Hello,

We sell home exercise aids to people recovering from a stroke, and have them made under contract. We want a rehabilitation glove set: a powered glove that closes and opens a weak right hand, and a mirror glove for the healthy left hand, so that closing the good hand closes the weak one. It must also run alone, at a steady rhythm. We expect to sell 20,000 sets a year, in one medium adult size to begin with.

With all fingers moving together, the knuckles should bend at least 60 degrees, the middle joints 65 and the thumb joints 40. Closing should take 2 seconds, and so should opening. Each finger should carry 0.1 kg, its share of a ball or cup. Please keep what the weak hand wears under 150 g.

Anything that need not be worn may stand on an overbed table, within 130 x 130 mm and 65 mm high without its plugs. It should reach each hand with at least 0.8 m of free line, and survive a fall from that table, 0.75 m. It must run for 2 hours without the mains. We stock a 10 V adapter with a 5.5 x 2.1 mm barrel plug, centre positive, and want to use it for charging.

Our users often live alone and can't pull the glove off quickly. When the set is paused, switched off or runs flat, the hand must go free within 2 seconds by itself. Hands sweat, and rooms can reach 35 °C.

The price in the shops leaves us 45 US dollars a set from the factory, packed. We'd rather give up control of single fingers than miss that.

Kind regards,
Product manager, home therapy

**Design reasoning**

**What a weak finger asks**

The hardest case is the middle finger held out straight with 0.1 kg at its pulp. The weight is 0.98 N. With links of 38 and 38 mm and 15.5 mm on to the pulp, the knuckle needs 0.98 x 0.0915 = 0.090 N m and the middle joint 0.98 x 0.0535 = 0.052. Index and ring knuckles need 0.086, the little finger's and the thumb's base joints 0.049, and the end joints 0.015.

The drive can't sit on the hand. A pump, two valves and a two-cell pack weigh 115 + 32 + 98 = 245 g against a limit of 150 g, so the power stands on the table. Cables could bring it over: a tendon 10 mm from the knuckle would pull 0.090 / 0.010 = 9 N. But opening needs a second tendon, which makes ten sheathed cables, and either five winches or one that shares its pull among five fingers. Air needs one pump and one soft hose, 6 mm outside, and it can both push and suck. At 45 dollars that settles it.

**Thirteen joints on one air line**

Index, middle and ring finger get three actuators each, little finger and thumb two. Each is a bellows on the back of the finger, between two steel eyes. Under it a woven tape keeps its length, so when the bellows grows the joint must bend.

The bellows is 18 mm over the crests and 11.4 at the roots, with an effective diameter of about 14.4 mm. At 80 kPa it pushes 0.08 x 163 = 13 N. Its line runs 13.5 mm above the tape, which gives 0.176 N m straight. A right angle then takes 13.5 x 1.57 = 21 mm of stroke, or 2.3 mm from each of nine folds. A lever of 18 mm would give a third more torque, but would ask 28 mm of a body only 20 mm long. Suction of 55 kPa pulls 9 N, so 0.12 N m opens the hand.

The joints share their pieces. A link must hold half a bellows at each end, two eyes and a rigid tube with a cement socket for each neck. With 5.7 mm sockets and 0.8 mm steel, 34 mm is almost the shortest that fits; moulded eyes 2 mm thick would make it 36.4. I use only two links, 34 and 38 mm. The price is that the middle links are longer than most people's middle finger bones, so those bellows sit a little off the joint. The fit on a medium hand has to be tried.

The bellows are flexible PVC, extrusion-blown. Injection moulding would need a 17.5 mm core to come out through a 5 mm neck. The tubes are moulded PVC, so one solvent joins bellows, tubes and hoses. A neck has about 100 mm² of cemented lap, and 9 N of suction loads it to 0.09 MPa. The last bellows of each chain is blown shut, which saves five seals.

The brackets are stamped from 0.8 mm stainless 420, because they lie in sweaty cloth. The worst section is the tip bracket's leg at its window, where 3.5 mm of width is left: 13 N x 6.6 mm over 0.37 mm³ is 230 MPa, below the yield of about 350 that the steel has even when soft. But soft 420 pits in sweat and the load returns every stroke, so it has to be hardened and polished, and its fatigue worked out.

The glove is 2 mm knit-faced neoprene, heat-set over forms, with a panel for each joint. Neoprene and its cross seams would stretch under 13 N, so polyester tapes, 15 x 0.5 mm, run from bracket to bracket. They lap by at least 22 mm under each link, and both seams of the patch over the bracket go through the lap.

All fingers share one supply. A valve for each finger, held open by its coil, would add 5 x 1.5 = 7.5 W to the 7.3 W that pump, one reversing valve, dump valve and board draw. The 18.5 Wh pack would then last 1.25 hours instead of 2.5. An arched ABS distributor on the back of the hand splits the hose. It has six sockets, where four tees would have twelve hose ends to cement. It is moulded in two halves and welded.

With one air line, sensing single fingers of the healthy hand would be wasted. One switch in the palm of the mirror glove is enough. A rim stands 0.4 mm above its key, so that a table top doesn't press it. Its lead ends in a USB-A plug, a cheap stock item; the switch sits between a data pin and ground, so a phone charger's supply is never shorted.

**Letting go of the hand**

Two 3/2 valves turn the pump round between blowing and sucking, and shut the glove line at rest. That alone would trap a closed hand. So a third valve, open unless its coil is fed, vents the line through a 1.2 mm orifice. Pause, power off and a flat battery all open it. A relief valve caps the pressure at 80 kPa. The hose plug is held only by an O-ring in a shallow groove, about 12 N against 2 N from the air, so a tug also frees the hand if the unit is held. The whole set weighs only 6.4 N, so a loose unit slides first: it must be fixed to the table, or the plug let go sooner.

All four valves push into one acetal manifold whose nose is the air outlet. An O-ring at the foot of each barb seals it, squeezed by about a fifth. This replaces a nest of hoses and can be leak-tested on the bench.

**Fitting it on the table**

The pack stands on edge, 37 mm tall and 19 deep. Laid flat it would make the case 18 mm deeper, 133 mm against the 130 allowed. Feet, floor, pack, pads, ribs, deck, tape and lid add up to 57 mm. Tub and top frame are ABS mouldings, which 20,000 sets a year easily justify. The five keys are touch springs under a closed polycarbonate lid; two of them set the bending and straightening times for when the set runs alone.

In a fall I allow 300 g. The 115 g pump then weighs 340 N. Endwise, its 34 x 30 mm head meets two cheeks in the tub while the motor's bearing is still about 0.6 mm short of the bulkhead that shuts off the cells.

**Putting it together**

Once a felt silencer is stuck in the tub, the air block goes in and slides 3.4 mm out through the wall. Socket board, pump and pack follow, then the top with its board and lid. Four screws from below close the case, and the feet cover them, so opening it means peeling the feet off.

On the glove, panels, tapes, brackets and patches are sewn while the fingers lie flat. Bands and pockets close them, and the air parts come last, each chain from the wrist outward. A leaking chain can be cut out and replaced without unpicking a seam.

**Where it stands**

- Following the good hand, and running alone: the palm switch, keys and control board provide for both; to be tested with the firmware.
- Bending together: the geometry allows it; on a weak hand to be tested. The thumb comes to rest on the index finger at five sixths of the ranges: 67 degrees at the knuckles, 75 at the middle joints, 46 at the thumb. With the thumb out of the way the fingers have 80 and 90.
- 0.1 kg a finger: to be tested. Against a stiff finger the bellows arches, and I estimate 0.096 N m at 80 degrees and 0.074 at 90. The knuckle's margin is then only 7%, and the weight of finger and glove, the cloth's stiffness and sideways bowing are not in it. Just 16 g of finger and glove 40 mm out use it up, so expect a miss at 80 degrees; at the 60 asked for it has to be worked out, and the bellows widened if short. A strong spasm will beat it; how stiff a hand it must open is still to be asked of the buyer.
- 2 seconds each way: to be tested. From a line at room pressure, an empty fist takes about 60 cm³ of free air from a pump that gives 100 cm³/s. Full pressure takes about 115, at falling flow, and more after a suction stroke, so it may come late. Opening has yet to be calculated; if either is slow, the pump needs more flow.
- Worn mass: estimated at 110 g, to be weighed.
- Table unit: met, 115.3 x 115 x 57 mm over the air outlet.
- Free line: met, 0.96 m of hose and 1.1 m of lead.
- 2 hours: met with a new pack, 18.5 Wh / 7.3 W = 2.5 h. Worn to 80% it gives just 2.0, so its service life has to be set.
- Hand free in 2 seconds: to be tested. About 75 cm³ of excess air leaves at some 0.3 L/s at first, so I expect less than one.
- Fall, sweat and running at 35 °C: to be tested.
- Adapter: the jack fits. In a 35 °C room the charger is estimated within 10 K of its limit on a flat pack; to be tested.
- 45 dollars: not costed. One pump for all fingers, two link lengths and blown bellows serve it.

The bellows worry me most. Their folds are 1.6 pitches deep, so the crests blow thin, and a stalled bellows pulls its outer folds flat. Fatigue life needs a trial before release.

design.py (build123d, millimetres) builds the pieces and their assembly, and ends with product, the parts list, where each made piece names the folder of its shop programs. Its other words: bodies: what moves as one, the first standing still; joins: how the copies of a body hold; joints: a tree, each at 0 in the pose drawn; springs: their two ends; order: each copy with the way it comes from, and how far; show: about six seconds of the product at work; slings: cloth or cord fast to two bodies; yearly: how many are made in a year; spec: the ratings, loads, sizes and flows of such a product; drives: what moves each axis; tools: tool points with their payload; harnesses: wires and cables with their ends, holds and runs, cut to length. Part 1 of 2:

FILE: design.py
import math
from functools import cache
from itertools import accumulate

from build123d import *


LOW = (Align.CENTER, Align.CENTER, Align.MIN)
HIGH = (Align.CENTER, Align.CENTER, Align.MAX)

# ---- Powered glove, on the right hand: x toward the fingertips, y toward the thumb, z out of the back
HAND = Pos(-111, 136, 98) * Rot(30, 0, 0) * Rot(0, 0, -65)
CHAIN_Z = 18  # the line of a finger's bellows
SHORT, LONG = 34, 38  # from joint to joint
FINGERS = {  # base joint, spread, lean of the chain, links, ranges
    "index": ((4, 30, -2), -3, -6, (LONG, SHORT), (80, 90, 60)),
    "middle": ((2, 0, 0), -11, -2, (LONG, LONG), (80, 90, 60)),
    "ring": ((-5, -24, -1), -20, 4, (SHORT, LONG), (80, 90, 60)),
    "little": ((-13, -51, -5), -27, 10, (SHORT,), (80, 80)),
    "thumb": ((-17, 70, -35), 26, -60, (SHORT,), (55, 55)),
}
THUMB_DROP = 6  # the thumb stands off the palm to oppose the fingers; its knuckle is 56 from the index knuckle
CLOTH = 2  # neoprene faced with knit
WEBBING = 1
SEAM_Z, BACK_Z = -1, 7  # a finger's side seam and its back
FULL = 3  # how square a cloth section is: 2 would be an ellipse
TIP, TIP_R = 28, 12.5
PANEL_END = 17
TIP_ROWS = ((-PANEL_END, -11.5, 11.5), (-6, -11.7, 11.7), (5, -12.4, 12.4), (TIP - TIP_R, -TIP_R, TIP_R))  # x, both edges
POCKET_ROWS = ((8, 12.4, -11.5), (12, 12.5, -10.5), (TIP - TIP_R, TIP_R, -10))  # x, half width, depth
BAND_ROWS = ((-24, 11.6, -14), (-11, 11.6, -14), POCKET_ROWS[0])
KNUCKLE_ROWS = ((-21, -10, 10), (-8, -12.3, 12.3), (5, -13.8, 13.8), (PANEL_END, -14.8, 14.8))
NARROW_ROWS = ((-PANEL_END, -11.5, 11.5), (-6, -12.5, 12.5), (6, -13, 13), (PANEL_END, -11.5, 11.5))  # little finger and thumb
MIDDLE_ROWS = ((-LONG, -14.8, 14.8), (-25, -14.8, 14.8), (-12, -12.5, 12.5), (0, -11.5, 11.5))
PANEL_SKEWS = {"index": 1, "middle": -1.5, "ring": 0}  # about the seam to the tip panel, so that the webs meet
# A woven polyester stay tape runs under each joint, from bracket to bracket: 13 N stretch it by 0.05 mm. Under each link it laps
# the next one by 22 or more, and both seams of the patch go through the lap
STAY_TAPE_W, STAY_TAPE_T, STAY_TAPE_R, STAY_TAPE_REACH, STAY_TAPE_TIP = 15, 0.5, 22, 30, 21
STAY_TAPE_ANGLE = math.degrees(STAY_TAPE_W / (STAY_TAPE_R + STAY_TAPE_T / 2))
BASE_TAPE_EDGE, BASE_TAPE_ROWS = 3.2, ((-STAY_TAPE_REACH, 6.7), (-25, 6.7), (-21, 4.5), (STAY_TAPE_REACH, 4.6))  # x, underside: it steps up to the hand back
HINGE_Z = BACK_Z - CLOTH - STAY_TAPE_T  # a joint bends about its tape, 13.5 under the bellows
RIM_Z = -16  # seam between the back of the hand and the cuff
HAND_ROWS = (  # x, then (y, z) from the little finger's edge over the back to the thumb's
    (-118, ((-9, -16), (-7, -6), (-2, 3), (5, 10), (14, 14), (25, 15.3), (35, 14), (44, 10), (50, 3), (54, -6), (56, -16))),
    (-90, ((-20, -16), (-18, -6), (-13, 3), (-5, 9), (6, 13), (18, 14), (30, 13), (41, 9), (49, 3), (54, -6), (56, -16))),
    (-68, ((-31, -16), (-29, -6), (-23, 3), (-14, 9.5), (-2, 14), (12, 14.5), (27, 11.5), (40, 7), (49, 1.5), (55, -7), (57, -16))),
    (-44, ((-48, -16), (-46, -3), (-37, 4), (-25, 6.5), (-10, 8.5), (9, 10), (33, 7.5), (44, 3.5), (51, 2), (55.5, -3), (58.5, -10), (60, -16))),
    (-28, ((-58, -16), (-55, -1), (-45, 4), (-31, 6.5), (-16, 8), (6, 9), (33, 7), (45, 3.3), (53, 2.5), (58, -2.5), (61, -10), (62, -16))),
    (-12, ((-66, -16), (-64, -1), (-53, 4), (-38, 6.5), (-22, 8), (3, 9), (32, 7), (46, 3.3), (55, 2.8), (60, -2), (63, -10), (64, -16))),
)
CUFF_ROWS = ((-118, -12, 56, -40), (-90, -23, 56, -40), (-68, -34, 57, -39), (-56, -42, 58, -38))  # x, both edges, depth
CUFF_LAP, CUFF_PAD = (-2, 32), (50, 18)  # where the flaps overlap, and the hook tape there
CUFF_HOOKS = HAND * Pos(-88, 16, -37.4) * Rot(0, 0, -11) * Rot(0, -1.5, 0)
GUSSET = HAND * Pos(-56, 59, RIM_Z) * Rot(0, 0, 6) * Rot(-115, 0, 0)  # x along its seam to the hand back, y round the ball of the thumb
GUSSET_ROWS = (
    (-8, ((0, 0), (2, 3.6), (10, 7), (18, 3.6), (20, 0))),
    (8, ((0, 0), (3, 4), (8.7, 8), (13, 11.5), (18, 12.5), (24, 9), (28, 0))),
    (18, ((0, 0), (3.8, 6.2), (8, 11.6), (13, 16.3), (19.5, 18.3), (27, 13), (31, 0))),
    (28, ((0, 0), (2.8, 8), (7.6, 15.4), (14, 21.5), (21, 23.5), (29, 17), (33, 0))),
)
STRAP_Y, STRAP_W = 45, 20  # inner edge, width
STRAP_TAB, STRAP_TURN, STRAP_R = -44, 13, 10
STRAP_PALM = ((2, STRAP_Y + STRAP_W), (-18, 36), (-37, -53), (-22, -61), (-4, 30), (6, STRAP_Y))  # its run across the palm
HOOK_PAD, BOX_SEAM, HOOK_X = (32, 16), (26, 11), -22
THREAD, STITCH, STITCH_W, SIDE_STITCHES = 0.5, 3.3, 2.4, 4

# ---- Bellows chains
EYES = 21  # from eye to eye across a bellows
STRIP, BEND_R, FOOT_W, TIP_FOOT = 0.8, 1.2, 8, 11.5
EYE_D, EYE_HOLE, WIDE_EYE_HOLE, TACK_HOLE = 11.6, 6.6, 8.4, 2.5  # an eye passes a bellows' neck; a chain's first and last take the inlet tube and the tip plug
FOLDS, BELLOWS_WALL = 9, 0.25
FOLD_PITCH, CREST_D, CREST_R, SHOULDER_D, SHOULDER_ANGLE = 2.1, 18, 0.65, 10, 73
ROOT_D, ROOT_R = 11.4, 0.3
BELLOWS_LEN = EYES - STRIP
NECK_D, NECK_WALL, NECK_LEN, BLIND_NECK, BLIND_R = 6, 0.5, 6.6, 3.9, 1  # the last bellows of a chain is blown shut at its tip
TUBE_D, TUBE_PLAY, TUBE_LEAD = 8, 0.1, 0.25  # a link tube stands between the two eyes of its bracket
# A neck is solvent-welded into a tapered socket, size on size at the mouth and 0.3 tight at its end: a lap of 5.4, or 11 walls, and 100 mm2
NECK_SOCKET, NECK_TIGHT, TUBE_WAIST = NECK_LEN - STRIP - TUBE_PLAY, 0.3, 5.6
BASE_SPAN, INLET_COLLAR = 22, (9.4, 3)
INLET_LEN = BASE_SPAN - TUBE_PLAY + INLET_COLLAR[1]
WINDOW, WINDOW_DROP = (4.5, 2), 6.6
PATCH_W, PATCH_R, PATCH_SHORT, PATCH_LONG = 14, 15, 10.5, 17
PATCH_DROP = math.sqrt(PATCH_R**2 - (FOOT_W / 2) ** 2) - STRIP  # centre of its arch, under the foot
PATCH_ANGLE = 2 * math.degrees(math.asin(PATCH_W / 2 / PATCH_R))
CAP_D, CAP_LEN, CAP_CORED, CAP_R, CAP_NECK = 9.4, 5.2, 4, 2.4, WIDE_EYE_HOLE + 0.1  # the tip plug is pressed into the last eye and cemented over the blind neck; it holds no air

# ---- Distributor: an arched channel, drawn with its front face on z = 0
ARCH_R, ARCH_H, ARCH_HALF, ARCH_DEEP, ARCH_WALL = 100, 12, 25, 10.5, 1.5
BRANCH_ANGLES = {"index": -20, "middle": -3.5, "ring": 3.5, "little": 20}
REAR_ANGLES = {"thumb": -16, "supply": -4}
HOSE_D, SOCKET_D, SOCKET_DEEP, AIR_BORE = 6, 6.1, 4.5, 4
RIDGE_H, RIDGE_FOOT, RIDGE_TIP = 0.4, 0.7, 0.1  # energy director of 74 degrees, drawn as moulded: the weld melts it into the other half
DISTRIBUTOR = HAND * Plane((-63, 3, 20.5), x_dir=(0, -1, 0), z_dir=(-1, 0, 0)).location

# ---- Mirror glove, on the left hand
LEFT = Pos(104, 120, 110) * Rot(28, 0, 0) * Rot(0, 0, -93)
KNIT, HEM = 1, 4
MIRROR_ROWS = ((-104, -22, 38, 18, -18), (-86, -28, 39, 18, -18), (-66, -36, 39, 18, -17), (-40, -41, 40, 17, -15), (-14, -44, 45, 14, -15), (2, -44, 47, 11, -12), (12, -43, 46, 6, -6))  # x, both edges, back, palm
MIRROR_FULL = 2.6
STUB_END, THUMB_END = 34, -73
STUBS = ((-30, -16, 11, 90), (-6, -8, 11, 104), (17, 4, 10.5, 87), (38, 13, 9, 62))  # y at the knuckles, spread, radius, finger's length
MIRROR_THUMB = Pos(-36, -30, 0) * Rot(0, 0, -60)
THUMB_ROWS = ((-22, -34, 20, 10), (-4, -27, 20, 12), (14, -19, 18, 12.5), (32, -13, 13, 11.5), (48, -10.5, 10.5, 10.5), (62, -10.5, 10.5, 10.5))  # x, both edges, height
THUMB_LEN = 84  # from the origin of MIRROR_THUMB, inside the edge of the palm; the thumb's saddle joint lies 25 nearer the wrist
THUMB_SEAM, SEAM_D = ((-57, -36, 9.1), (-47, -38.5, 10.9), (-35, -39.5, 12.8), (-23, -40.5, 12), (-17, -41, 9.7), (-12, -41.5, 7), (-6, -42, 6.3)), 1.2
THUMB_TOPSTITCH = ((-53, -41, 7.7), (-45, -42.5, 10.3), (-35, -43.5, 12.4), (-23, -44.5, 12.2), (-17, -44.5, 10.2), (-13, -44.5, 7.1))
FINGER_SEAM_X, FINGER_SEAM_ANGLE = (13, 31), 50  # along the stubs, on the sides that face each other
POD = LEFT * Pos(-26, 2, -15.2) * Rot(180, 0, 0) * Rot(0, 0, -90)  # in the palm, under the closing fingers
POD_L, POD_W, POD_H, POD_WALL, POD_FLANGE = 42, 26, 8, 1.8, 6
SEW_HOLES, SEW_HOLE, SEW_EDGE = 28, 1.6, 2.5  # stitch holes round the flange
POD_KEY_X, POD_PADS_X, POD_PEGS = -7, 6, ((7, -7), (7, 7))
POD_BOARD, KEY_D, KEY_FLANGE, KEY_H, SWITCH_H, KEY_GAP = 1, 14, 19, 8, 5, 0.3
GUARD_H = POD_WALL + POD_BOARD + KEY_H + 0.4  # a rim round the key: a fingertip reaches it, a table top doesn't
LEAD_D, LEAD_NIP = 2.6, 0.4  # base and cover nip the jacket

# ---- Pump unit
UNIT, CORNER_R, WALL, DRAFT = 115, 30, 2.2, 1
BOTTOM, CHAMFER_Z, CHAMFER_IN, SPLIT, TOP, TOP_R = 1, 7, 2, 51, 57, 4.4
FLOOR = BOTTOM + WALL
LID_IN, LID_T, TAPE_T, TAPE_W = 4.7, 1.5, 0.5, 6
DECK_TOP = TOP - LID_T - TAPE_T
DECK = DECK_TOP - 2
KEYS = ((0, -16), (-30, -34), (-10, -34), (10, -34), (30, -34))  # power, mode, start and pause, bending time, straightening time
CHARGE_LAMP = (-20, -16)
PORT_Y, PORT_Z, PORT_HOLE = -3, 27, 10.2
PLUG_D, PLUG_LEN, PLUG_RIBS, PLUG_PITCH, PLUG_GROOVE, PLUG_CHAMFER = 10.5, 12, 4, 2.2, (0.7, 0.5), 0.8
# The inside
RIB, PILOT, CLEAR, BOSS_D, PIN_TAPER = 1.4, 2.3, 3.2, 6, 0.01
SMALL_PILOT, SMALL_CLEAR, SMALL_BOSS = 1.8, 2.5, 5
PLAY = 0.5  # round a bought unit
FOAM = 0.7  # what is left of its thickness when fitted
CASE_SCREWS = tuple((x, y) for x in (-41, 41) for y in (-41, 41))
WELL_D, WELL_TOP, WELL_WALL = 7.4, 41, 1.6
FOOT_D, FOOT_T = 12, 1.5
VENTS = tuple((s * x, 18) for s in (-1, 1) for x in (45.5, 49.5))
PCB, BOARD_Z, BOARD_X, BOARD_Y = 1.6, 46, 36.5, (-41, 29)
BOARD_SCREWS = tuple((x, y) for x in (-32, 32) for y in (-20, 10))
BOARD_PLUGS = {"J1": (-10, 23), "BT1": (14, -19), "J3": (3, 23), "J4": (13, 23), "J5": (22, 23), "J6": (31, 23)}  # pin 1 of each
SPRING_D, SPRING_WIRE, SPRING_FREE = 9, 0.4, 11
SPRING_FITTED = TOP - LID_T - BOARD_Z - PCB
IO_Z, IO_X, IO_Y, IO_SCREWS = 10, (-11, 33), (30, 54), ((-7, 34), (29, 34))
JACK_AT, JACK_AXIS, JACK_HOLE = (0, 40.5), 6.5, 8  # 5.5 x 2.1 barrel plug, 12 long
USB_X, USB_AXIS, USB_SHELL, USB_DEEP = 20, 3.5, (12, 4.5), 14  # USB-A
JACK_LEGS = (Pos(0, 0), Pos(0, 6), Pos(-4.7, 3) * Rot(0, 0, 90))
USB_LEGS = (*[(x, -13, 0.95) for x in (-3.5, -1, 1, 3.5)], *[(x, -10.3, 2.3) for x in (-6.57, 6.57)])  # x, y, hole
PUMP_X, PUMP_Z, MOTOR_D, MOTOR_Y, HEAD, HEAD_Y = -28.5, 21, 28, (-29, 7), (34, 30), 34
NIPPLES_Y, NIPPLE_LEN, NIPPLE_DROP = (21, 28), 7, 2
SLEEVE_T, SLEEVE_LEN, CLAMP_Y, CLAMP_W, CLAMP_T, CLAMP_SPAN = 2, 22, -9, 10, 1.8, 41
SLEEVE_BORE = MOTOR_D - 0.5
CRADLE_R = MOTOR_D / 2 + FOAM * SLEEVE_T
CLAMP_SCREWS = tuple((PUMP_X + s * CLAMP_SPAN / 2, CLAMP_Y) for s in (-1, 1))
BARB_D, BARB_BORE, BARB_LEN, PUMP_HOSE_D = 3.2, 2, 5, 5
BARB_TIP, BARB_CREST, BARB_RAMP = 2.8, 3.8, 2
VALVE, VALVE_NOSE, VALVE_SEAT, VALVE_PITCH = (15, 18, 13.6), 4, 3, 17
VALVES_X, VALVE_Z = (2 * VALVE_PITCH, VALVE_PITCH), FLOOR + VALVE[2] / 2
RELIEF_X, RELIEF_CAN, DUMP_X, DUMP_CAN, RAIL_Z = 46.5, (9, 13), 3.5, (11, 14), 5  # both stand on rails that keep their vents open
SEATS = (*[(x, VALVE_Z + VALVE_SEAT) for x in VALVES_X], (RELIEF_X, RAIL_Z + RELIEF_CAN[1]), (DUMP_X, RAIL_Z + DUMP_CAN[1]))  # the foot of each upright barb
VENT_Y = PORT_Y - VALVE_NOSE - VALVE[1] - 3
FELT = (30, 12, 2)  # stands clear of the vents, so as not to choke them
PACK, PACK_Y, PAD = (68, 19, 37), -43.5, (36, 10, 3)  # two 18650 cells
PACK_Z = FLOOR + FOAM * PAD[2]
# The pump lies in a bay of its own. In a fall (340 N) its head meets two cheeks at the height of its axis, 0.6 before its bearing
# could touch the bulkhead that shuts off the cells.
BAY_WALL, BAY_DRAFT, BAY_HALF, BAY_TOP, BULKHEAD_TOP = 1.65, 0.5, 18, PUMP_Z - 1, 30
CHEEK_T, CHEEK_IN, CHEEK_LEN, CHEEK_TOP, CHEEK_PLAY = 2, MOTOR_D / 2 + 0.4, 10, 32, 0.2
STAY_END, STAY_Y, STAY_H = 41, PACK_Y + PACK[1] / 2 + PLAY + BAY_WALL / 2, 13
GALLERY_D, GALLERY_BORE, GALLERY_END, RISER_D, RISER_BORE = 7.8, (4, 5), 1, 7.2, 4
SEAL, SEAL_SEAT, SEAT_GAP, LEAD_IN = (3, 1.5), (5.5, 2), 0.1, 0.3  # an O-ring lies at the foot of each barb and seals past the lead-in, squeezed by a fifth
PLATE_T, PLATE_EDGE, MANIFOLD_SLIDE = 2, 3.5, 3.4
MANIFOLD_SCREWS = ((0.5, -13.5), (48.5, -13.5))
STEM_D, STEM_LEN, STEM_LEAD, PLUG_SOCKET = 5.4, 8.5, 0.4, 8
O_RING, GLAND, GLANDS_Z = (4, 1), (4.2, 1.5), (-4.5, -6.9)  # the first ring is squeezed by a quarter; the second, in the detent groove, by a sixth
PORT_X, PORT_D, PORT_LEN = 57.8, 10, 6  # the manifold's nose passes through the wall and takes the hose plug
PORT_BORE, PORT_DEEP, PORT_MOUTH, DETENT_D = (5.6, 5.75), 8.8, 6.8, 5.85
SCREW, SMALL_SCREW = (2.9, 5.5, 2.4), (2.2, 4.2, 1.8)  # thread, head, its height


# ================================================================ cloth sections
def arch(x, y0, y1, rim, crown, full=FULL):
    """A row that rises from both edges on the rim to its crown."""
    points = []
    for k in range(13):
        c, s = math.cos(k * math.pi / 12), math.sin(k * math.pi / 12)
        r = (abs(c) ** full + abs(s) ** full) ** (-1 / full)
        points.append(((y0 + y1) / 2 - (y1 - y0) / 2 * r * c, rim + (crown - rim) * r * s))
    return x, tuple(points)


def curves(rows, inset):
    """Each row's curve, laid that far under the surface that the rows span."""
    count = 36 if rows is HAND_ROWS else 18
    lines = [Edge.make_spline([Vector(x, y, z) for y, z in points]) for x, points in rows]
    grid = [[line.position_at(k / count) for k in range(count + 1)] for line in lines]
    up = math.copysign(1, grid[0][count // 2].Z - grid[0][0].Z)
    result = []
    for i, line in enumerate(lines):
        points = []
        for k, point in enumerate(grid[i]):
            along = grid[min(i + 1, len(rows) - 1)][k] - grid[max(i - 1, 0)][k]
            inward = line.tangent_at(k / count).cross(Vector(up, 0, 0))
            depth = inset * math.hypot(1, along.dot(inward) / along.X)
            points.append(point + (inward if 0 < k < count else Vector(0, 1 / inward.Y, 0)) * depth)
        result.append(Edge.make_spline(points, parameters=list(range(count + 1))))
    return result


def cloth_sections(rows, outer, inner):
    return [Face(Wire([a, Edge.make_line(a @ 1, b @ 1), b, Edge.make_line(b @ 0, a @ 0)])) for a, b in zip(curves(rows, outer), curves(rows, inner))]


def pad_sections(rows, inset):
    return [Face(Wire([a, Edge.make_line(a @ 1, a @ 0)])) for a in curves(rows, inset)]


def finger_rows(rows):
    return [arch(x, y0, y1, SEAM_Z, BACK_Z) for x, y0, y1 in rows]


def palm_rows(rows):
    return [arch(x, -half, half, SEAM_Z, depth, 2.3) for x, half, depth in rows]


def cuff_rows(rows):
    return [arch(x, y0, y1, RIM_Z, depth, 2.4) for x, y0, y1, depth in rows]


def lofted(sections):
    with BuildPart() as panel:
        loft(sections)
    return panel.part


def fingertip(sections):
    """A loft whose last section is swung round to close it."""
    with BuildPart() as tip:
        loft(sections)
        revolve(sections[-1].split(Plane.XZ, Keep.TOP), Axis((TIP - TIP_R, 0, 0), (0, 0, 1)), 180)
    return tip.part


# ================================================================ powered glove
def make_hand_back():
    return lofted(cloth_sections(HAND_ROWS, 0, CLOTH))


def make_knuckle_panel():
    return lofted(cloth_sections(finger_rows(KNUCKLE_ROWS), 0, CLOTH))


def make_narrow_panel():
    return lofted(cloth_sections(finger_rows(NARROW_ROWS), 0, CLOTH))


def make_finger_panel():
    return lofted(cloth_sections(finger_rows(MIDDLE_ROWS), 0, CLOTH))


def arched_webbing(length, radius, thick, angle):
    with BuildPart() as webbing:
        with BuildSketch(Plane.XZ.rotated((-angle / 2, 0, 0))), Locations((0, radius + thick / 2)):
            Rectangle(length, thick)
        revolve(axis=Axis.X, revolution_arc=angle)
    return webbing.part


def make_stay_tape(ahead):
    return arched_webbing(STAY_TAPE_REACH + ahead, STAY_TAPE_R, STAY_TAPE_T, STAY_TAPE_ANGLE)


def base_tape_arches():
    return [Edge.make_three_point_arc((x, -STAY_TAPE_W / 2, BASE_TAPE_EDGE), (x, 0, z), (x, STAY_TAPE_W / 2, BASE_TAPE_EDGE)) for x, z in BASE_TAPE_ROWS]


def make_base_stay_tape():
    with BuildPart() as tape:
        pairs = [(under, Pos(0, 0, STAY_TAPE_T) * under) for under in base_tape_arches()]
        loft([Face(Wire([a, Edge.make_line(a @ 1, b @ 1), b, Edge.make_line(b @ 0, a @ 0)])) for a, b in pairs], ruled=True)
    return tape.part


def make_tip_panel():
    return fingertip(cloth_sections(finger_rows(TIP_ROWS), 0, CLOTH))


def make_tip_pocket():
    return fingertip(cloth_sections(palm_rows(POCKET_ROWS), 0, CLOTH))


def make_finger_band():
    return lofted(cloth_sections(palm_rows(BAND_ROWS), 0, CLOTH))


def make_thumb_gusset():
    return lofted(cloth_sections(GUSSET_ROWS, 0, CLOTH))


def cuff_layer(outer, y0, y1):
    with BuildPart() as layer:
        loft(cloth_sections(cuff_rows(CUFF_ROWS), outer, outer + CLOTH))
        with Locations((0, (y0 + y1) / 2, 0)):
            Box(300, y1 - y0, 100, mode=Mode.INTERSECT)
    return layer.part


def make_outer_flap():
    return cuff_layer(0, CUFF_LAP[0], 100)


def make_cuff_hooks():
    return cut_pad(*CUFF_PAD, WEBBING)


def make_inner_flap():
    return cuff_layer(CLOTH + WEBBING, -100, CUFF_LAP[1])


def make_strap():
    top = RIM_Z + 2 * STRAP_R
    with BuildPart() as strap:
        with BuildSketch(Plane.XZ.offset(-STRAP_Y)):  # the turn through the web of the thumb
            with Locations((STRAP_TURN, RIM_Z + STRAP_R)):
                Circle(STRAP_R + CLOTH)
                Circle(STRAP_R, mode=Mode.SUBTRACT)
                Rectangle(2 * STRAP_R, 4 * STRAP_R, align=(Align.MIN, Align.CENTER), mode=Mode.INTERSECT)
        extrude(amount=-STRAP_W)
        with BuildSketch(Plane.XY.offset(top)) as tab:
            with Locations((STRAP_TAB, STRAP_Y)):
                Rectangle(STRAP_TURN - STRAP_TAB, STRAP_W, align=Align.MIN)
            fillet(tab.vertices().group_by(Axis.X)[0], STRAP_W / 2 - 1)
        extrude(amount=CLOTH)
        with BuildSketch(Plane.XY.offset(RIM_Z)):
            Polygon((STRAP_TURN, STRAP_Y), (STRAP_TURN, STRAP_Y + STRAP_W), *STRAP_PALM, align=None)
        extrude(amount=CLOTH, dir=(0, 0, -1))
    return strap.part


def make_strap_hooks():
    return cut_pad(*HOOK_PAD, WEBBING)


def make_box_stitch():
    with BuildPart() as stitch:
        with BuildSketch():
            RectangleRounded(*BOX_SEAM, 1)
            RectangleRounded(BOX_SEAM[0] - 2 * THREAD, BOX_SEAM[1] - 2 * THREAD, 1 - THREAD, mode=Mode.SUBTRACT)
        extrude(amount=THREAD)
    return stitch.part


def make_edge_stitch():
    """The overlock seam round a fingertip, about the centre of the tip."""
    straight = 3 * STITCH
    with BuildPart() as stitch:
        with BuildSketch():
            with Locations((-straight, 0)):
                SlotCenterToCenter(2 * straight, 2 * TIP_R + THREAD)
                SlotCenterToCenter(2 * straight, 2 * TIP_R, mode=Mode.SUBTRACT)
                Rectangle(4 * TIP_R, 4 * TIP_R, align=(Align.MAX, Align.CENTER), mode=Mode.SUBTRACT)
        extrude(amount=THREAD / 2, both=True)
        with BuildSketch():
            with PolarLocations(TIP_R + 0.05, 12, -82.5, 180):
                Rectangle(THREAD, THREAD)
            with Locations((-straight / 2, 0)), GridLocations(STITCH, 2 * TIP_R + 0.1, 3, 2):
                Rectangle(THREAD, THREAD)
        extrude(amount=STITCH_W / 2, both=True)
    return stitch.part


def make_side_stitch():
    """The same seam along a finger band."""
    with BuildPart() as stitch:
        Box(SIDE_STITCHES * STITCH, THREAD / 2, THREAD)
        with GridLocations(STITCH, 0, SIDE_STITCHES, 1):
            Box(THREAD, THREAD, STITCH_W)
    return stitch.part


def make_knuckle_stitch():
    """The overlock seam along the front edge of the hand back."""
    edge = curves(HAND_ROWS, CLOTH / 2)[-1].trim(0.08, 0.78)
    count = round(edge.length / STITCH)
    stations = [Plane(edge @ (k / count), x_dir=(1, 0, 0), z_dir=edge % (k / count)) for k in range(count)]
    feet = [y + (HAND_ROWS[-1][0] - x) * math.tan(math.radians(spread)) for (x, y, _), spread, *_ in FINGERS.values()]
    with BuildPart() as stitch:
        with BuildSketch(stations[0]):
            Rectangle(THREAD / 2, THREAD)
        sweep(path=edge)
        with Locations(*[s for s in stations[1:] if all(abs(s.origin.Y - y) > FOOT_W * 0.7 for y in feet)]):  # the brackets' feet press the others flat
            Box(THREAD, STITCH_W, THREAD)
    return stitch.part


def bellows_outline(inside, blind, open_neck=NECK_LEN):
    """Half the section of the bellows' outside, or of the room in it."""
    inset, thick = BELLOWS_WALL * inside, NECK_WALL * inside
    rear, front = open_neck, BLIND_NECK - thick if blind else open_neck
    crest, root, neck, end = CREST_D / 2 - CREST_R, ROOT_D / 2 + ROOT_R, NECK_D / 2 - thick, BELLOWS_LEN / 2
    slant = Vector(root - crest, FOLD_PITCH / 2)
    flank = math.atan2(slant.Y, slant.X) - math.acos((CREST_R + ROOT_R) / slant.length)
    shoulder, seat = math.radians(SHOULDER_ANGLE), end - thick
    on = lambda r, z, radius, angle: (r + radius * math.cos(angle), z + radius * math.sin(angle))
    with BuildSketch(Plane.XZ) as outline:
        with BuildLine():
            last = (SHOULDER_D / 2, -seat)
            Polyline((SHOULDER_D / 2, seat), (neck, seat), (neck, end + front), (0, end + front), (0, -end - rear), (neck, -end - rear), (neck, -seat), last)
            for k in range(FOLDS):
                z = (k - (FOLDS - 1) / 2) * FOLD_PITCH
                arcs = [[on(crest, z, CREST_R - inset, a) for a in (-flank if k else -shoulder, 0, flank if k < FOLDS - 1 else shoulder)]]
                if k < FOLDS - 1:
                    arcs.append([on(root, z + FOLD_PITCH / 2, -ROOT_R - inset, a) for a in (flank, 0, -flank)])
                for arc in arcs:
                    Line(last, arc[0])
                    ThreePointArc(*arc)
                    last = arc[-1]
            Line(last, (SHOULDER_D / 2, seat))
        make_face()
        for z in (-seat, seat):
            fillet(outline.vertices().sort_by_distance((neck, z))[0], ROOT_R + thick)
        if blind:
            fillet(outline.vertices().sort_by_distance((neck, end + front))[0], BLIND_R - thick)
    return outline.sketch


def make_bellows(blind=False):
    with BuildPart() as bellows:
        revolve(bellows_outline(False, blind), Axis.Z)
        revolve(bellows_outline(True, blind), Axis.Z, mode=Mode.SUBTRACT)
    return bellows.part


def upright(foot, height, hole=EYE_HOLE):
    """An eye at x = 0 on a leg, and a foot toward +x."""
    with BuildPart() as part:
        with BuildSketch(Plane.XZ) as side:
            Polygon((-STRIP / 2, 0), (foot, 0), (foot, STRIP), (STRIP / 2, STRIP), (STRIP / 2, height), (-STRIP / 2, height), align=None)
            fillet(side.vertices().sort_by_distance((STRIP / 2, STRIP))[0], BEND_R)
            fillet(side.vertices().sort_by_distance((-STRIP / 2, 0))[0], BEND_R + STRIP)
        extrude(amount=FOOT_W / 2, both=True)
        with Locations(Location((0, 0, height), (0, 90, 0))):
            Cylinder(EYE_D / 2, STRIP)
            Cylinder(hole / 2, STRIP, mode=Mode.SUBTRACT)
        if height == CHAIN_Z - BACK_Z:
            with BuildSketch(Plane.YZ), Locations((0, height - WINDOW_DROP)):
                SlotOverall(*WINDOW)
            extrude(amount=STRIP, both=True, mode=Mode.SUBTRACT)
    return part.part


def bracket(span, height):
    with BuildPart() as part:
        with Locations((-span / 2, 0, 0)):
            add(upright(span / 2, height))
        mirror(about=Plane.YZ)
        Hole(TACK_HOLE / 2)
    return part.part


def make_base_bracket():
    height = CHAIN_Z - BACK_Z - CLOTH
    with BuildPart() as part:
        add(bracket(BASE_SPAN, height))
        with Locations(Location((-BASE_SPAN / 2, 0, height), (0, 90, 0))):
            Cylinder(WIDE_EYE_HOLE / 2, STRIP, mode=Mode.SUBTRACT)
    return part.part


def make_link_bracket(link):
    return bracket(link - EYES, CHAIN_Z - BACK_Z)


def make_tip_bracket():
    with BuildPart() as part:
        add(upright(TIP_FOOT, CHAIN_Z - BACK_Z, WIDE_EYE_HOLE))
        with Locations((TIP_FOOT / 2 + 1, 0, 0)):
            Hole(TACK_HOLE / 2)
    return part.part


def make_patch(length):
    return arched_webbing(length, PATCH_R, WEBBING, PATCH_ANGLE)


def tube(d, bore, length):
    with BuildPart() as part:
        with BuildSketch():
            Circle(d / 2)
            Circle(bore / 2, mode=Mode.SUBTRACT)
        extrude(amount=length / 2, both=True)
    return part.part


def neck_socket(end):
    """Half the section of a tube's bore, from its waist at x = 0 out through the socket and its lead-in."""
    return (0, TUBE_WAIST / 2), (end - NECK_SOCKET, (NECK_D - NECK_TIGHT) / 2), (end - TUBE_LEAD, NECK_D / 2), (end, NECK_D / 2 + TUBE_LEAD)


def link_tube_bore(link):
    return neck_socket((link - EYES - STRIP) / 2 - TUBE_PLAY)


def make_link_tube(link):
    bore = link_tube_bore(link)
    with BuildPart() as part:
        with BuildSketch():
            Polygon(*bore, (bore[-1][0], TUBE_D / 2), (0, TUBE_D / 2), align=None)
            mirror(about=Plane.YZ)
        revolve(axis=Axis.X)
    return part.part


def make_inlet_tube():
    half, (d, long) = INLET_LEN / 2, INLET_COLLAR
    with BuildPart() as part:
        with BuildSketch():
            Polygon(*neck_socket(half), (half, TUBE_D / 2 - TUBE_LEAD), (half - TUBE_LEAD, TUBE_D / 2), (long - half, TUBE_D / 2), (long - half, d / 2),
                    (-half, d / 2), (-half, SOCKET_D / 2), align=None)
        revolve(axis=Axis.X)
    return part.part


def cap_bore():
    return (0, (NECK_D - NECK_TIGHT) / 2), *neck_socket(CAP_CORED)[2:]


def make_tip_plug():
    """Its socket opens toward +x from its floor at x = 0."""
    r, seat, crown = CAP_D / 2, CAP_CORED - STRIP, CAP_CORED - CAP_LEN
    with BuildPart() as plug:
        with BuildSketch() as section:
            Polygon((0, 0), *cap_bore(), (CAP_CORED, TUBE_D / 2), (CAP_CORED - LEAD_IN, CAP_NECK / 2), (seat, CAP_NECK / 2), (seat, r), (crown, r), (crown, 0), align=None)
            fillet(section.vertices().sort_by_distance((crown, r))[0], CAP_R)
        revolve(axis=Axis.X)
    return plug.part


def weld_ridge(outline, middle, z, side):
    """The energy director round a rim, that far inside its outline."""
    with BuildPart() as ridge:
        for flank, mode in ((-1, Mode.ADD), (1, Mode.SUBTRACT)):
            loft([outline(middle + flank * RIDGE_FOOT / 2, z), outline(middle + flank * RIDGE_TIP / 2, z + side * RIDGE_H)], mode=mode)
    return ridge.part


def on_arch(angle):
    return ARCH_R * math.sin(math.radians(angle)), ARCH_R * (math.cos(math.radians(angle)) - 1)


def arch_outline(inset, z):
    with BuildSketch(Plane.XY.offset(z)) as outline:
        with Locations((0, -ARCH_R)):
            Circle(ARCH_R + ARCH_H / 2 - inset)
            Circle(ARCH_R - ARCH_H / 2 + inset, mode=Mode.SUBTRACT)
        Rectangle(2 * (on_arch(ARCH_HALF)[0] - inset), ARCH_R, mode=Mode.INTERSECT)
        fillet(outline.vertices().group_by(Axis.Y)[-1], 10 - inset)
        fillet(outline.vertices().group_by(Axis.Y)[0], 3.2 - inset)
    return outline.sketch


def make_distributor():
    lean = ARCH_DEEP * math.tan(math.radians(DRAFT))
    ports = [on_arch(a) for a in BRANCH_ANGLES.values()]
    with BuildPart() as body:
        loft([arch_outline(lean, 0), arch_outline(0, ARCH_DEEP)])
        chamfer(body.edges().group_by(Axis.Z)[0], 0.6)
        loft([arch_outline(ARCH_WALL + lean, ARCH_WALL), arch_outline(ARCH_WALL, ARCH_DEEP)], mode=Mode.SUBTRACT)
        add(weld_ridge(arch_outline, ARCH_WALL / 2, ARCH_DEEP, 1))
        with BuildSketch(Plane.XY.offset(ARCH_WALL)), Locations(ports):  # sockets for the branches
            Circle(ARCH_H / 2 - 1)
        extrude(amount=SOCKET_DEEP - 0.5, taper=DRAFT)
        with Locations(ports):
            Cone(SOCKET_D / 2 + 0.05, HOSE_D / 2, SOCKET_DEEP, align=LOW, mode=Mode.SUBTRACT)
            Hole(AIR_BORE / 2)
    return body.part


def make_distributor_cover():
    ports = [on_arch(a) for a in REAR_ANGLES.values()]
    with BuildPart() as cover:
        extrude(arch_outline(0, 0), ARCH_WALL)
        chamfer(cover.edges().group_by(Axis.Z)[-1], 0.6)
        extrude(arch_outline(ARCH_WALL + 0.1, 0) - arch_outline(ARCH_WALL + 1.1, 0), -1.2)  # tongue that locates the weld
        with BuildSketch(Plane.XY.offset(ARCH_WALL)), Locations(ports):
            Circle(SOCKET_D / 2 + 1.2)
        extrude(amount=SOCKET_DEEP - 0.5, taper=DRAFT)
        with Locations(Plane.XY.offset(SOCKET_DEEP + 1)), Locations(ports):
            Cone(HOSE_D / 2, SOCKET_D / 2 + 0.05, SOCKET_DEEP, align=HIGH, mode=Mode.SUBTRACT)
            Hole(AIR_BORE / 2)
    return cover.part


# ================================================================ mirror glove
@cache
def mirror_pad(side, inset):
    """The back (side 1) or the palm (-1) of the hand form, that far under the knit's outside."""
    rows = [arch(x - 0.75 * inset * (x == MIRROR_ROWS[-1][0]), y0, y1, 0, back if side > 0 else palm, MIRROR_FULL) for x, y0, y1, back, palm in MIRROR_ROWS]
    with BuildPart() as pad:
        loft(pad_sections(rows, inset))
        for y, spread, r, _ in STUBS:
            stub = [arch(x, -r * f, r * f, 0, side * r * f, 2) for x, f in ((-22, 0.7), (0, 0.95), (20, 1), (42, 1))]
            loft([Pos(0, y) * Rot(0, 0, spread) * s for s in pad_sections(stub, inset)])
        loft([MIRROR_THUMB * s for s in pad_sections([arch(x, y0, y1, 0, side * z, 2) for x, y0, y1, z in THUMB_ROWS], inset)])
    return pad.part


def mirror_half(side):
    with BuildPart() as half:
        add(mirror_pad(side, 0))
        add(mirror_pad(side, KNIT), mode=Mode.SUBTRACT)
        with Locations((STUB_END, THUMB_END, 0)):  # open the fingers and the thumb
            Box(200, 200, 100, align=(Align.MAX, Align.MIN, Align.CENTER), mode=Mode.INTERSECT)
    return half.part


def make_mirror_back():
    return mirror_half(1)


def make_mirror_palm():
    return mirror_half(-1)


def make_thumb_seam(points):
    """A row of the flatlock seam at the root of the thumb."""
    with BuildPart() as seam:
        with BuildLine():
            path = Spline(*points)
        with BuildSketch(Plane(path @ 0, z_dir=path % 0)):
            Circle(SEAM_D / 2)
        sweep()
    return seam.part


def make_finger_seam():
    with BuildPart() as seam:
        with BuildSketch(Plane.YZ.offset(FINGER_SEAM_X[0])):
            Circle(SEAM_D / 2)
        extrude(amount=FINGER_SEAM_X[1] - FINGER_SEAM_X[0])
    return seam.part


def hem_rows():
    _, y0, y1, back, _ = MIRROR_ROWS[0]
    half = (y1 - y0) / 2 + KNIT
    return [arch(x, -half - flare, half + flare, 0, back + KNIT, MIRROR_FULL) for x, flare in ((0, 0), (HEM, 0.8))]


def make_cuff_hem():
    return lofted(cloth_sections(hem_rows(), 0, KNIT))


def make_wearer_hand():
    """The healthy hand in the mirror glove."""
    inset = KNIT + 0.05
    backs, palms = (curves([arch(r[0] - inset * (r is MIRROR_ROWS[-1]), r[1], r[2], 0, r[k], MIRROR_FULL) for r in MIRROR_ROWS], inset) for k in (3, 4))
    digits = [(Pos(0, y) * Rot(0, 0, spread), r - inset, STUB_END + 6, length) for y, spread, r, length in STUBS]
    digits.append((MIRROR_THUMB, THUMB_ROWS[-1][3] - inset, 58, THUMB_LEN))
    with BuildPart() as hand:
        rings = [[a @ (k / 12) for k in range(12)] + [b @ (1 - k / 12) for k in range(12)] for a, b in zip(backs, palms)]
        loft([Face(Wire([Edge.make_spline(ring, periodic=True, parameters=list(range(25)))])) for ring in rings])
        for place, r, joint, length in digits:
            with BuildSketch(Plane(place * Rot(50, 0, 0))) as side:
                Polygon((-6, 0), (length, 0), (length, 0.74 * r), (joint, r), (-6, 0.85 * r), align=None)
                fillet(side.vertices().sort_by_distance((length, r))[0], 0.7 * r)
                fillet(side.vertices().sort_by_distance((joint, r))[0], 80)
            revolve(axis=Axis.X.located(place))
    return hand.part


def pod_outline(inset, z):
    with BuildSketch(Plane.XY.offset(z)) as outline:
        SlotOverall(POD_L - 2 * inset, POD_W - 2 * inset)
    return outline.sketch


def make_pod_base():
    seam = pod_outline(SEW_EDGE - POD_FLANGE, 0).wire()
    with BuildPart() as base:
        extrude(pod_outline(-POD_FLANGE, 0), POD_WALL)
        with Locations(*[seam @ (k / SEW_HOLES) for k in range(SEW_HOLES)]):
            Hole(SEW_HOLE / 2)
        extrude(pod_outline(-1.2, POD_WALL) - pod_outline(-0.1, POD_WALL), 1)  # step that locates the weld
        with Locations(Plane.XY.offset(POD_WALL)), Locations(*POD_PEGS):
            Cylinder(1, POD_BOARD + 1, align=LOW)
        chamfer(base.edges().group_by(Axis.Z)[-1], 0.3)
        with BuildSketch(Plane.XY.offset(POD_WALL)), Locations((POD_PADS_X, 0)):  # room for the lead's solder joints
            SlotOverall(7, 3.4, rotation=90)
        extrude(amount=-POD_WALL / 3, mode=Mode.SUBTRACT)
    return base.part


LEAD_Z = POD_WALL + 1 + LEAD_D / 2 - LEAD_NIP


def lead_notch():
    with BuildSketch(Plane.YZ.offset(POD_L / 2 - 3)) as notch:
        with Locations((0, LEAD_Z)):
            Circle(LEAD_D / 2)
        Polygon((-LEAD_D / 2 - 0.1, POD_WALL - RIDGE_H), (LEAD_D / 2 + 0.1, POD_WALL - RIDGE_H), (LEAD_D / 2, LEAD_Z), (-LEAD_D / 2, LEAD_Z), align=None)
    return notch.sketch


def make_pod_cover():
    roof, key_top = POD_H - POD_WALL, POD_WALL + POD_BOARD + 0.75
    with BuildPart() as cover:
        extrude(pod_outline(0, POD_WALL), POD_H - POD_WALL, taper=2)
        fillet(cover.edges().group_by(Axis.Z)[-1], 2)
        extrude(pod_outline(POD_WALL, POD_WALL), roof - POD_WALL, taper=2, mode=Mode.SUBTRACT)
        with Locations((POD_KEY_X, 0, POD_H)):  # guard
            Cone(KEY_D / 2 + 2.2, KEY_D / 2 + 1.6, GUARD_H - POD_H, align=LOW)
        with Locations((POD_KEY_X, 0, key_top)):  # collar that presses the key's flange on the board
            Cone(KEY_D / 2 + 1.6, KEY_D / 2 + 1.7, roof - key_top, align=LOW)
            Cone(KEY_D / 2 + 0.4, KEY_D / 2 + 0.3, GUARD_H - key_top, align=LOW, mode=Mode.SUBTRACT)
        fillet(cover.edges().group_by(Axis.Z)[-1].sort_by(SortBy.RADIUS)[-1], 0.8)
        add(weld_ridge(pod_outline, POD_WALL / 2, POD_WALL, -1))
        extrude(lead_notch(), 4, mode=Mode.SUBTRACT)
    return cover.part


def make_pod_key():
    r, skin = KEY_D / 2, 1
    with BuildPart() as key:
        with BuildSketch(Plane.XZ) as section:
            Polygon((r - skin, 0), (KEY_FLANGE / 2, 0), (KEY_FLANGE / 2, skin), (r, skin), (r - 0.4, KEY_H), (0, KEY_H), (0, SWITCH_H + KEY_GAP),
                    (1.8, SWITCH_H + KEY_GAP), (2, KEY_H - 1.5), (r - skin - 0.4, KEY_H - 1.5), align=None)
            fillet(section.vertices().sort_by_distance((r, KEY_H))[0], 1.5)
        revolve(axis=Axis.Z)
    return key.part


def make_switch_board():
    with BuildPart() as board:
        extrude(pod_outline(POD_WALL + 0.5, 0), POD_BOARD)
        with Locations(*POD_PEGS):
            Hole(1.1)
    return board.part


def make_usb_plug():
    """USB-A: the shell points to -y from the face of the grip."""
    with BuildPart() as plug:
        with BuildSketch(Plane.XZ):
            RectangleRounded(16, 8, 2)
        extrude(amount=-18)
        with Locations(Location((0, 18, 0), (-90, 0, 0))):
            Cone(3, 2.2, 7, align=LOW)
        with BuildSketch(Plane.XZ):
            Rectangle(*USB_SHELL)
            with Locations((0, 0.95)):
                Rectangle(USB_SHELL[0] - 0.6, 2, mode=Mode.SUBTRACT)
        extrude(amount=12)
    return plug.part


# ================================================================ pump unit
def plan(inset, z):
    with BuildSketch(Plane.XY.offset(z)) as outline:
        RectangleRounded(UNIT - 2 * inset, UNIT - 2 * inset, CORNER_R - inset)
    return outline.sketch


def tub_body(wall):
    """The tub's outside, or with a wall the room in it."""
    lean = (SPLIT - CHAMFER_Z) * math.tan(math.radians(DRAFT))
    foot = CHAMFER_IN * (1 - wall / (CHAMFER_Z - BOTTOM))
    with BuildPart() as body:
        loft([plan(wall + lean + foot, BOTTOM + wall), plan(wall + lean, CHAMFER_Z), plan(wall, SPLIT)], ruled=True)
    return body.part


def port_opening(reach):
    with BuildPart() as opening:
        with BuildSketch(Plane.YZ.offset(reach)), Locations((PORT_Y, PORT_Z)):
            Circle(PORT_HOLE / 2)
        extrude(amount=PORT_X - MANIFOLD_SLIDE - reach)
    return opening.part


def rear_openings(reach):
    with BuildPart() as openings:
        with BuildSketch(Plane.XZ.offset(-IO_Y[1])):
            with Locations((JACK_AT[0], IO_Z + PCB + JACK_AXIS)):
                Circle(JACK_HOLE / 2)
            with Locations((USB_X, IO_Z + PCB + USB_AXIS)):
                RectangleRounded(USB_SHELL[0] + 1.4, USB_SHELL[1] + 1.4, 0.8)
        extrude(amount=IO_Y[1] - reach)
    return openings.part


def pump_bay():
    floor, left, cheek = Plane.XY.offset(FLOOR), PUMP_X - BAY_HALF - BAY_WALL / 2, MOTOR_Y[1] - CHEEK_PLAY
    with BuildPart() as bay:
        for right, top in ((PUMP_X + BAY_HALF + BAY_WALL / 2, BULKHEAD_TOP), (STAY_END, FLOOR + STAY_H)):  # bulkhead; its low part carries the silencer
            with BuildSketch(floor), Locations((left, STAY_Y)):
                Rectangle(right - left, BAY_WALL, align=(Align.MIN, Align.CENTER))
            extrude(amount=top - FLOOR, taper=BAY_DRAFT)
        for side in (-1, 1):
            for y, top in ((STAY_Y, BAY_TOP), (cheek - CHEEK_LEN, CHEEK_TOP)):  # side wall
                with BuildSketch(floor), Locations((PUMP_X + side * BAY_HALF, y)):
                    Rectangle(BAY_WALL, cheek - y, align=(Align.CENTER, Align.MIN))
                extrude(amount=top - FLOOR, taper=BAY_DRAFT)
            with BuildSketch(floor), Locations((PUMP_X + side * (BAY_HALF + CHEEK_IN) / 2, cheek)):
                Rectangle(BAY_HALF - CHEEK_IN, CHEEK_T, align=(Align.CENTER, Align.MAX))
            extrude(amount=CHEEK_TOP - FLOOR, taper=BAY_DRAFT)
        chamfer(bay.edges().group_by(Axis.Z)[-1].group_by(Axis.Y)[-1], 2 * LEAD_IN)
        with BuildSketch(floor), Locations((PUMP_X, HEAD_Y + CHEEK_PLAY)), GridLocations(8, 0, 2, 1):  # buttresses behind the head
            Rectangle(BAY_WALL, 14, align=(Align.CENTER, Align.MIN))
        extrude(amount=PUMP_Z + 2 - FLOOR, taper=BAY_DRAFT)
    return bay.part


def make_tub():
    floor = Plane.XY.offset(FLOOR)
    with BuildPart() as cradles:
        with BuildSketch(floor), Locations((PUMP_X, CLAMP_Y)), GridLocations(0, 14, 1, 2):
            Rectangle(2 * BAY_HALF, RIB)
        extrude(amount=10, taper=0.7)
        with Locations(Location((PUMP_X, CLAMP_Y, PUMP_Z), (90, 0, 0))):
            Cylinder(CRADLE_R, SLEEVE_LEN, mode=Mode.SUBTRACT)
        with BuildSketch(floor), Locations((0, PACK_Y)), GridLocations(PAD[0] + 10, 0, 2, 1):
            Rectangle(RIB, PACK[1] + 3.6)
        extrude(amount=6, taper=0.7)
        with Locations(Location((0, PACK_Y, PACK_Z + PACK[1] / 2), (0, 90, 0))):
            Cylinder(PACK[1] / 2 + PLAY, PACK[0], mode=Mode.SUBTRACT)
        with BuildSketch(Plane.XY.offset(CHAMFER_Z)), Locations((0, PACK_Y - PACK[1] / 2 - PLAY)), GridLocations(PAD[0] + 10, 0, 2, 1):  # ribs in front of the pack
            Rectangle(RIB - 0.2, 2.5, align=(Align.CENTER, Align.MAX))
        extrude(amount=28, taper=0.5)
    with BuildPart() as tub:
        add(tub_body(0))
        add(tub_body(WALL), mode=Mode.SUBTRACT)
        add(cradles.part)
        add(pump_bay())
        with BuildSketch(floor), Locations(*CASE_SCREWS):  # screw wells
            Circle(WELL_D / 2 + WELL_WALL)
        extrude(amount=WELL_TOP - FLOOR, taper=DRAFT)
        with BuildSketch(Plane.XY.offset(BOTTOM)), Locations(*CASE_SCREWS):
            Circle(WELL_D / 2)
        extrude(amount=WELL_TOP - 2 - BOTTOM, taper=DRAFT, mode=Mode.SUBTRACT)
        with Locations(*CASE_SCREWS):
            Cylinder(CLEAR / 2, WELL_TOP, align=LOW, mode=Mode.SUBTRACT)
            Cylinder(FOOT_D / 2 + 0.2, FOOT_T, align=LOW, mode=Mode.SUBTRACT)
        for places, top, boss, pilot in ((CLAMP_SCREWS, PUMP_Z, BOSS_D, PILOT), (MANIFOLD_SCREWS, PORT_Z - PLATE_T, BOSS_D, PILOT),
                                         (IO_SCREWS, IO_Z, SMALL_BOSS, SMALL_PILOT)):  # bosses
            with Locations(Plane.XY.offset(top)), Locations(*places):
                Cone(boss / 2 + 0.2, boss / 2, top - FLOOR, align=HIGH)
                Cone(pilot / 2 - PIN_TAPER * (top - FLOOR), pilot / 2, top - FLOOR, align=HIGH, mode=Mode.SUBTRACT)
        with BuildSketch(floor), Locations((RELIEF_X, PORT_Y), (DUMP_X, PORT_Y)), GridLocations(0, 5, 1, 2):  # rails
            Rectangle(10, RIB)
        extrude(amount=RAIL_Z - FLOOR, taper=DRAFT)
        with BuildSketch(floor), Locations(((JACK_AT[0] + USB_X) / 2 - 1, IO_Y[1] - 4)):  # carries the socket board's edge
            Rectangle(RIB, 10)
        extrude(amount=IO_Z - FLOOR, taper=DRAFT)
        with BuildSketch(), Locations(*VENTS):  # for the pump's air and the buzzer's sound
            SlotOverall(14, 1.6, rotation=90)
        extrude(amount=FLOOR, mode=Mode.SUBTRACT)
        add(port_opening(UNIT), mode=Mode.SUBTRACT)
        add(rear_openings(UNIT), mode=Mode.SUBTRACT)
    return tub.part

def make_top_frame():
    under = Plane.XY.offset(DECK)
    board_top, lip = BOARD_Z + PCB, WALL + 0.15
    with BuildPart() as frame:
        extrude(plan(0, SPLIT), TOP - SPLIT, taper=DRAFT)
        fillet(frame.edges().group_by(Axis.Z)[-1], TOP_R - 0.5)
        loft([plan(lip + 0.2, SPLIT - 2.5), plan(lip, SPLIT)])  # locating lip
        loft([plan(lip + 1.2, SPLIT - 2.5), plan(lip + 1.3, DECK)], mode=Mode.SUBTRACT)
        extrude(plan(LID_IN - 0.15, DECK_TOP), TOP - DECK_TOP, mode=Mode.SUBTRACT)  # recess for the lid
        for places, low, boss, pilot in ((CASE_SCREWS, WELL_TOP, BOSS_D, PILOT), (BOARD_SCREWS, board_top, SMALL_BOSS, SMALL_PILOT)):  # bosses
            with Locations(under), Locations(*places):
                Cone(boss / 2, boss / 2 + 0.15, DECK - low, align=HIGH)
                Cone(pilot / 2, pilot / 2 - PIN_TAPER * (DECK - low), DECK - low, align=HIGH, mode=Mode.SUBTRACT)
        with BuildSketch(under), Locations((0, BOARD_Y[0] - PLAY)), GridLocations(PAD[0] / 4, 0, 4, 1):  # ribs that hold the pack down
            Rectangle(RIB - 0.2, 11, align=(Align.CENTER, Align.MAX))
        extrude(amount=PACK_Z + PACK[2] + FOAM * PAD[2] - DECK, taper=0.7)
        for places, r in ((KEYS, SPRING_D / 2 + 0.5), ((CHARGE_LAMP,), 2)):  # light wells
            with Locations(Plane.XY.offset(board_top + 1.2)), Locations(*places):
                Cone(r + 1.2, r + 1.3, DECK - board_top - 1.2, align=LOW)
                Cone(r + 0.1, r, DECK_TOP - board_top - 1.2, align=LOW, mode=Mode.SUBTRACT)
    return frame.part


def make_lid():
    with BuildPart() as lid:
        extrude(plan(LID_IN, 0), LID_T, taper=DRAFT)
    return lid.part


def make_lid_tape():
    with BuildPart() as tape:
        extrude(plan(LID_IN + 0.3, 0) - plan(LID_IN + 0.3 + TAPE_W, 0), TAPE_T)
    return tape.part


def make_foot():
    with BuildPart() as foot:
        Cylinder(FOOT_D / 2, FOOT_T, align=LOW)
    return foot.part


def cut_pad(length, width, thick):
    with BuildPart() as pad:
        with BuildSketch():
            RectangleRounded(length, width, 1)
        extrude(amount=thick)
    return pad.part


def make_battery_pad():
    return cut_pad(*PAD)


def make_silencer():
    return cut_pad(*FELT)


def make_pump_sleeve():
    return tube(MOTOR_D + 2 * SLEEVE_T, SLEEVE_BORE, SLEEVE_LEN)


def make_pump_clamp():
    with BuildPart() as clamp:
        with BuildSketch(Plane.XZ):
            Circle(CRADLE_R + CLAMP_T)
            Rectangle(CLAMP_SPAN + 8, 2 * WALL)
            Circle(CRADLE_R, mode=Mode.SUBTRACT)
        extrude(amount=CLAMP_W, both=True)
        with BuildSketch():
            RectangleRounded(CLAMP_SPAN + 7, CLAMP_W, 3)
        extrude(amount=2 * CRADLE_R, taper=DRAFT, mode=Mode.INTERSECT)
        with GridLocations(CLAMP_SPAN, 0, 2, 1):
            Hole(CLEAR / 2)
    return clamp.part


def gallery(reach):
    """The manifold's bore, from its blind end out through the plug's socket and its detent groove."""
    floor, detent, r = PORT_X - PORT_DEEP, PORT_X + GLANDS_Z[1], PORT_BORE[0] / 2
    with BuildPart() as bore:
        with BuildSketch():
            Polygon((GALLERY_END, 0), (reach, 0), (reach, PORT_MOUTH / 2), (PORT_X, PORT_MOUTH / 2), (PORT_X - 1, PORT_BORE[1] / 2), (floor, r),
                    (floor, GALLERY_BORE[1] / 2), (GALLERY_END, GALLERY_BORE[0] / 2), align=None)
            with Locations((detent, r)):
                Trapezoid(GLAND[1], DETENT_D / 2 - r, 35, align=(Align.CENTER, Align.MIN))
        revolve(axis=Axis.X)
    return bore.part


def make_manifold():
    """One gallery along x that ends in the air port, with a socket under it for each of the four valves."""
    screws = [(x, y - PORT_Y) for x, y in MANIFOLD_SCREWS]
    (left, rib_y), (right, _) = screws
    under, middle, r = Plane.XY.offset(-PLATE_T), sum(VALVES_X) / 2, GALLERY_D / 2
    rib = PORT_Z - PLATE_T - FLOOR - VALVE[2] - SEAT_GAP
    with BuildPart() as manifold:
        with BuildSketch():
            Polygon((GALLERY_END - PLATE_T, 0), (PORT_X, 0), (PORT_X, PORT_D / 2 - LEAD_IN), (PORT_X - LEAD_IN, PORT_D / 2), (PORT_X - PORT_LEN, PORT_D / 2),
                    (PORT_X - PORT_LEN - 1, r), (GALLERY_END - PLATE_T, r), align=None)
        revolve(axis=Axis.X)
        with BuildSketch(), Locations(((left + right) / 2, rib_y - PLATE_EDGE)):
            RectangleRounded(right - left + 2 * PLATE_EDGE, PLATE_EDGE - rib_y, PLATE_EDGE, align=(Align.CENTER, Align.MIN))
        extrude(amount=-PLATE_T)
        with BuildSketch(under), Locations((middle, rib_y)):  # rib that holds both 3/2 valves down
            Rectangle(2 * VALVE_PITCH, RIB)
        extrude(amount=-rib, taper=0.7)
        with BuildSketch(under), Locations((middle, rib_y)), GridLocations(VALVE_PITCH, 0, 3, 1):  # and fins that clock them
            Rectangle(VALVE_PITCH - VALVE[0] - SEAT_GAP, 5)
        extrude(amount=-rib - 3, taper=0.7)
        chamfer(manifold.edges().group_by(Axis.Z)[0], LEAD_IN)
        for x, z in SEATS:
            drop = PORT_Z - z - SEAT_GAP
            with Locations((x, 0, -drop)):
                Cone(RISER_D / 2, RISER_D / 2 + PIN_TAPER * drop, drop, align=LOW)
                Cone(RISER_BORE / 2, BARB_CREST / 2 - PIN_TAPER * drop, drop, align=LOW, mode=Mode.SUBTRACT)
                Cylinder(SEAL_SEAT[0] / 2, SEAL_SEAT[1], align=LOW, mode=Mode.SUBTRACT)
                Cone(SEAL_SEAT[0] / 2 + LEAD_IN, SEAL_SEAT[0] / 2, LEAD_IN, align=LOW, mode=Mode.SUBTRACT)
        add(gallery(UNIT), mode=Mode.SUBTRACT)
        with Locations(*screws):
            Hole(CLEAR / 2)
    return manifold.part


def make_hose_plug():
    """Along z; it is pushed in up to z = 0 and swivels there, and a pull vents the glove. The hose is cemented into its far end."""
    with BuildPart() as plug:
        with BuildSketch(Plane.XZ):
            Polygon((0, -STEM_LEN), (STEM_D / 2 - STEM_LEAD, -STEM_LEN), (STEM_D / 2, STEM_LEAD - STEM_LEN), (STEM_D / 2, 0),
                    (PLUG_D / 2, 0), (PLUG_D / 2, PLUG_LEN), (0, PLUG_LEN), align=None)
            with Locations([(GLAND[0] / 2, z) for z in GLANDS_Z]):
                Rectangle(O_RING[1], GLAND[1], align=(Align.MIN, Align.CENTER), mode=Mode.SUBTRACT)
            with Locations((PLUG_D / 2, PLUG_LEN / 2)), GridLocations(0, PLUG_PITCH, 1, PLUG_RIBS):
                Rectangle(2 * PLUG_GROOVE[1], PLUG_GROOVE[0], mode=Mode.SUBTRACT)
        revolve(axis=Axis.Z)
        chamfer(plug.edges().filter_by(GeomType.CIRCLE).sort_by(Axis.Z)[-1], PLUG_CHAMFER)
        with Locations((0, 0, PLUG_LEN)):
            CounterBoreHole(BARB_BORE / 2, SOCKET_D / 2, PLUG_SOCKET)
    return plug.part


def make_control_board():
    with BuildPart() as board:
        with BuildSketch(), Locations((0, sum(BOARD_Y) / 2)):
            RectangleRounded(2 * BOARD_X, BOARD_Y[1] - BOARD_Y[0], 2)
        extrude(amount=PCB)
        with Locations(*BOARD_SCREWS):
            Hole(SMALL_CLEAR / 2)
    return board.part


def make_socket_board():
    with BuildPart() as board:
        with BuildSketch(), Locations((sum(IO_X) / 2, sum(IO_Y) / 2)):
            RectangleRounded(IO_X[1] - IO_X[0], IO_Y[1] - IO_Y[0], 2)
        extrude(amount=PCB)
        with Locations(*IO_SCREWS):
            Hole(SMALL_CLEAR / 2)
        for x, y, d in USB_LEGS:
            with Locations((USB_X + x, IO_Y[1] + y)):
                Hole(d / 2)
        with BuildSketch(), Locations(JACK_AT), Locations(*JACK_LEGS):
            SlotOverall(3, 1)
        extrude(amount=PCB, mode=Mode.SUBTRACT)
    return board.part


def make_touch_spring():
    with BuildPart() as spring:
        Cylinder(SPRING_D / 2, SPRING_FITTED, align=LOW)
        Hole(SPRING_D / 2 - SPRING_WIRE)
    return spring.part


# ================================================================ bought parts
def nipple(length):
    with BuildPart() as part:
        Cylinder(BARB_D / 2, length - BARB_RAMP, align=LOW)
        with Locations((0, 0, length)):
            Cone(BARB_CREST / 2, BARB_TIP / 2, BARB_RAMP, align=HIGH)
    return part.part


def make_pump():
    """About its motor's axis, which runs along y."""
    with BuildPart() as pump:
        with BuildSketch(Plane.XZ.offset(-MOTOR_Y[0])):
            Circle(MOTOR_D / 2)
        extrude(amount=MOTOR_Y[0] - MOTOR_Y[1])
        fillet(pump.edges().sort_by(Axis.Y)[0], 1.5)
        with BuildSketch(Plane.XZ.offset(-MOTOR_Y[0])):  # rear bearing
            Circle(5)
        extrude(amount=2)
        with BuildSketch(Plane.XZ.offset(-MOTOR_Y[1])):  # crank case and valve head
            RectangleRounded(*HEAD, 4)
        extrude(amount=MOTOR_Y[1] - HEAD_Y)
        with Locations(*[Location((HEAD[0] / 2, y, -NIPPLE_DROP), (0, 90, 0)) for y in NIPPLES_Y]):
            add(nipple(NIPPLE_LEN))
            Cylinder(BARB_BORE / 2, 2 * NIPPLE_LEN, mode=Mode.SUBTRACT)
    return pump.part


def make_valve():
    """The common port points to +y, the switched one up, and the one that is open at rest to -y."""
    with BuildPart() as valve:
        with BuildSketch(Plane.XZ.offset(VALVE_NOSE)):
            RectangleRounded(VALVE[0], VALVE[2], 1)
        extrude(amount=VALVE[1])
        Box(10, 2 * VALVE_NOSE, 2 * VALVE_SEAT)
        for turn, length in (((0, 0, 0), VALVE_SEAT + BARB_LEN), ((-90, 0, 0), VALVE_NOSE + BARB_LEN), ((90, 0, 0), PORT_Y - VENT_Y)):
            with Locations(Rot(*turn)):
                add(nipple(length))
                with Locations((0, 0, length)):
                    Cylinder(BARB_BORE / 2, BARB_LEN + 1, align=HIGH, mode=Mode.SUBTRACT)
    return valve.part
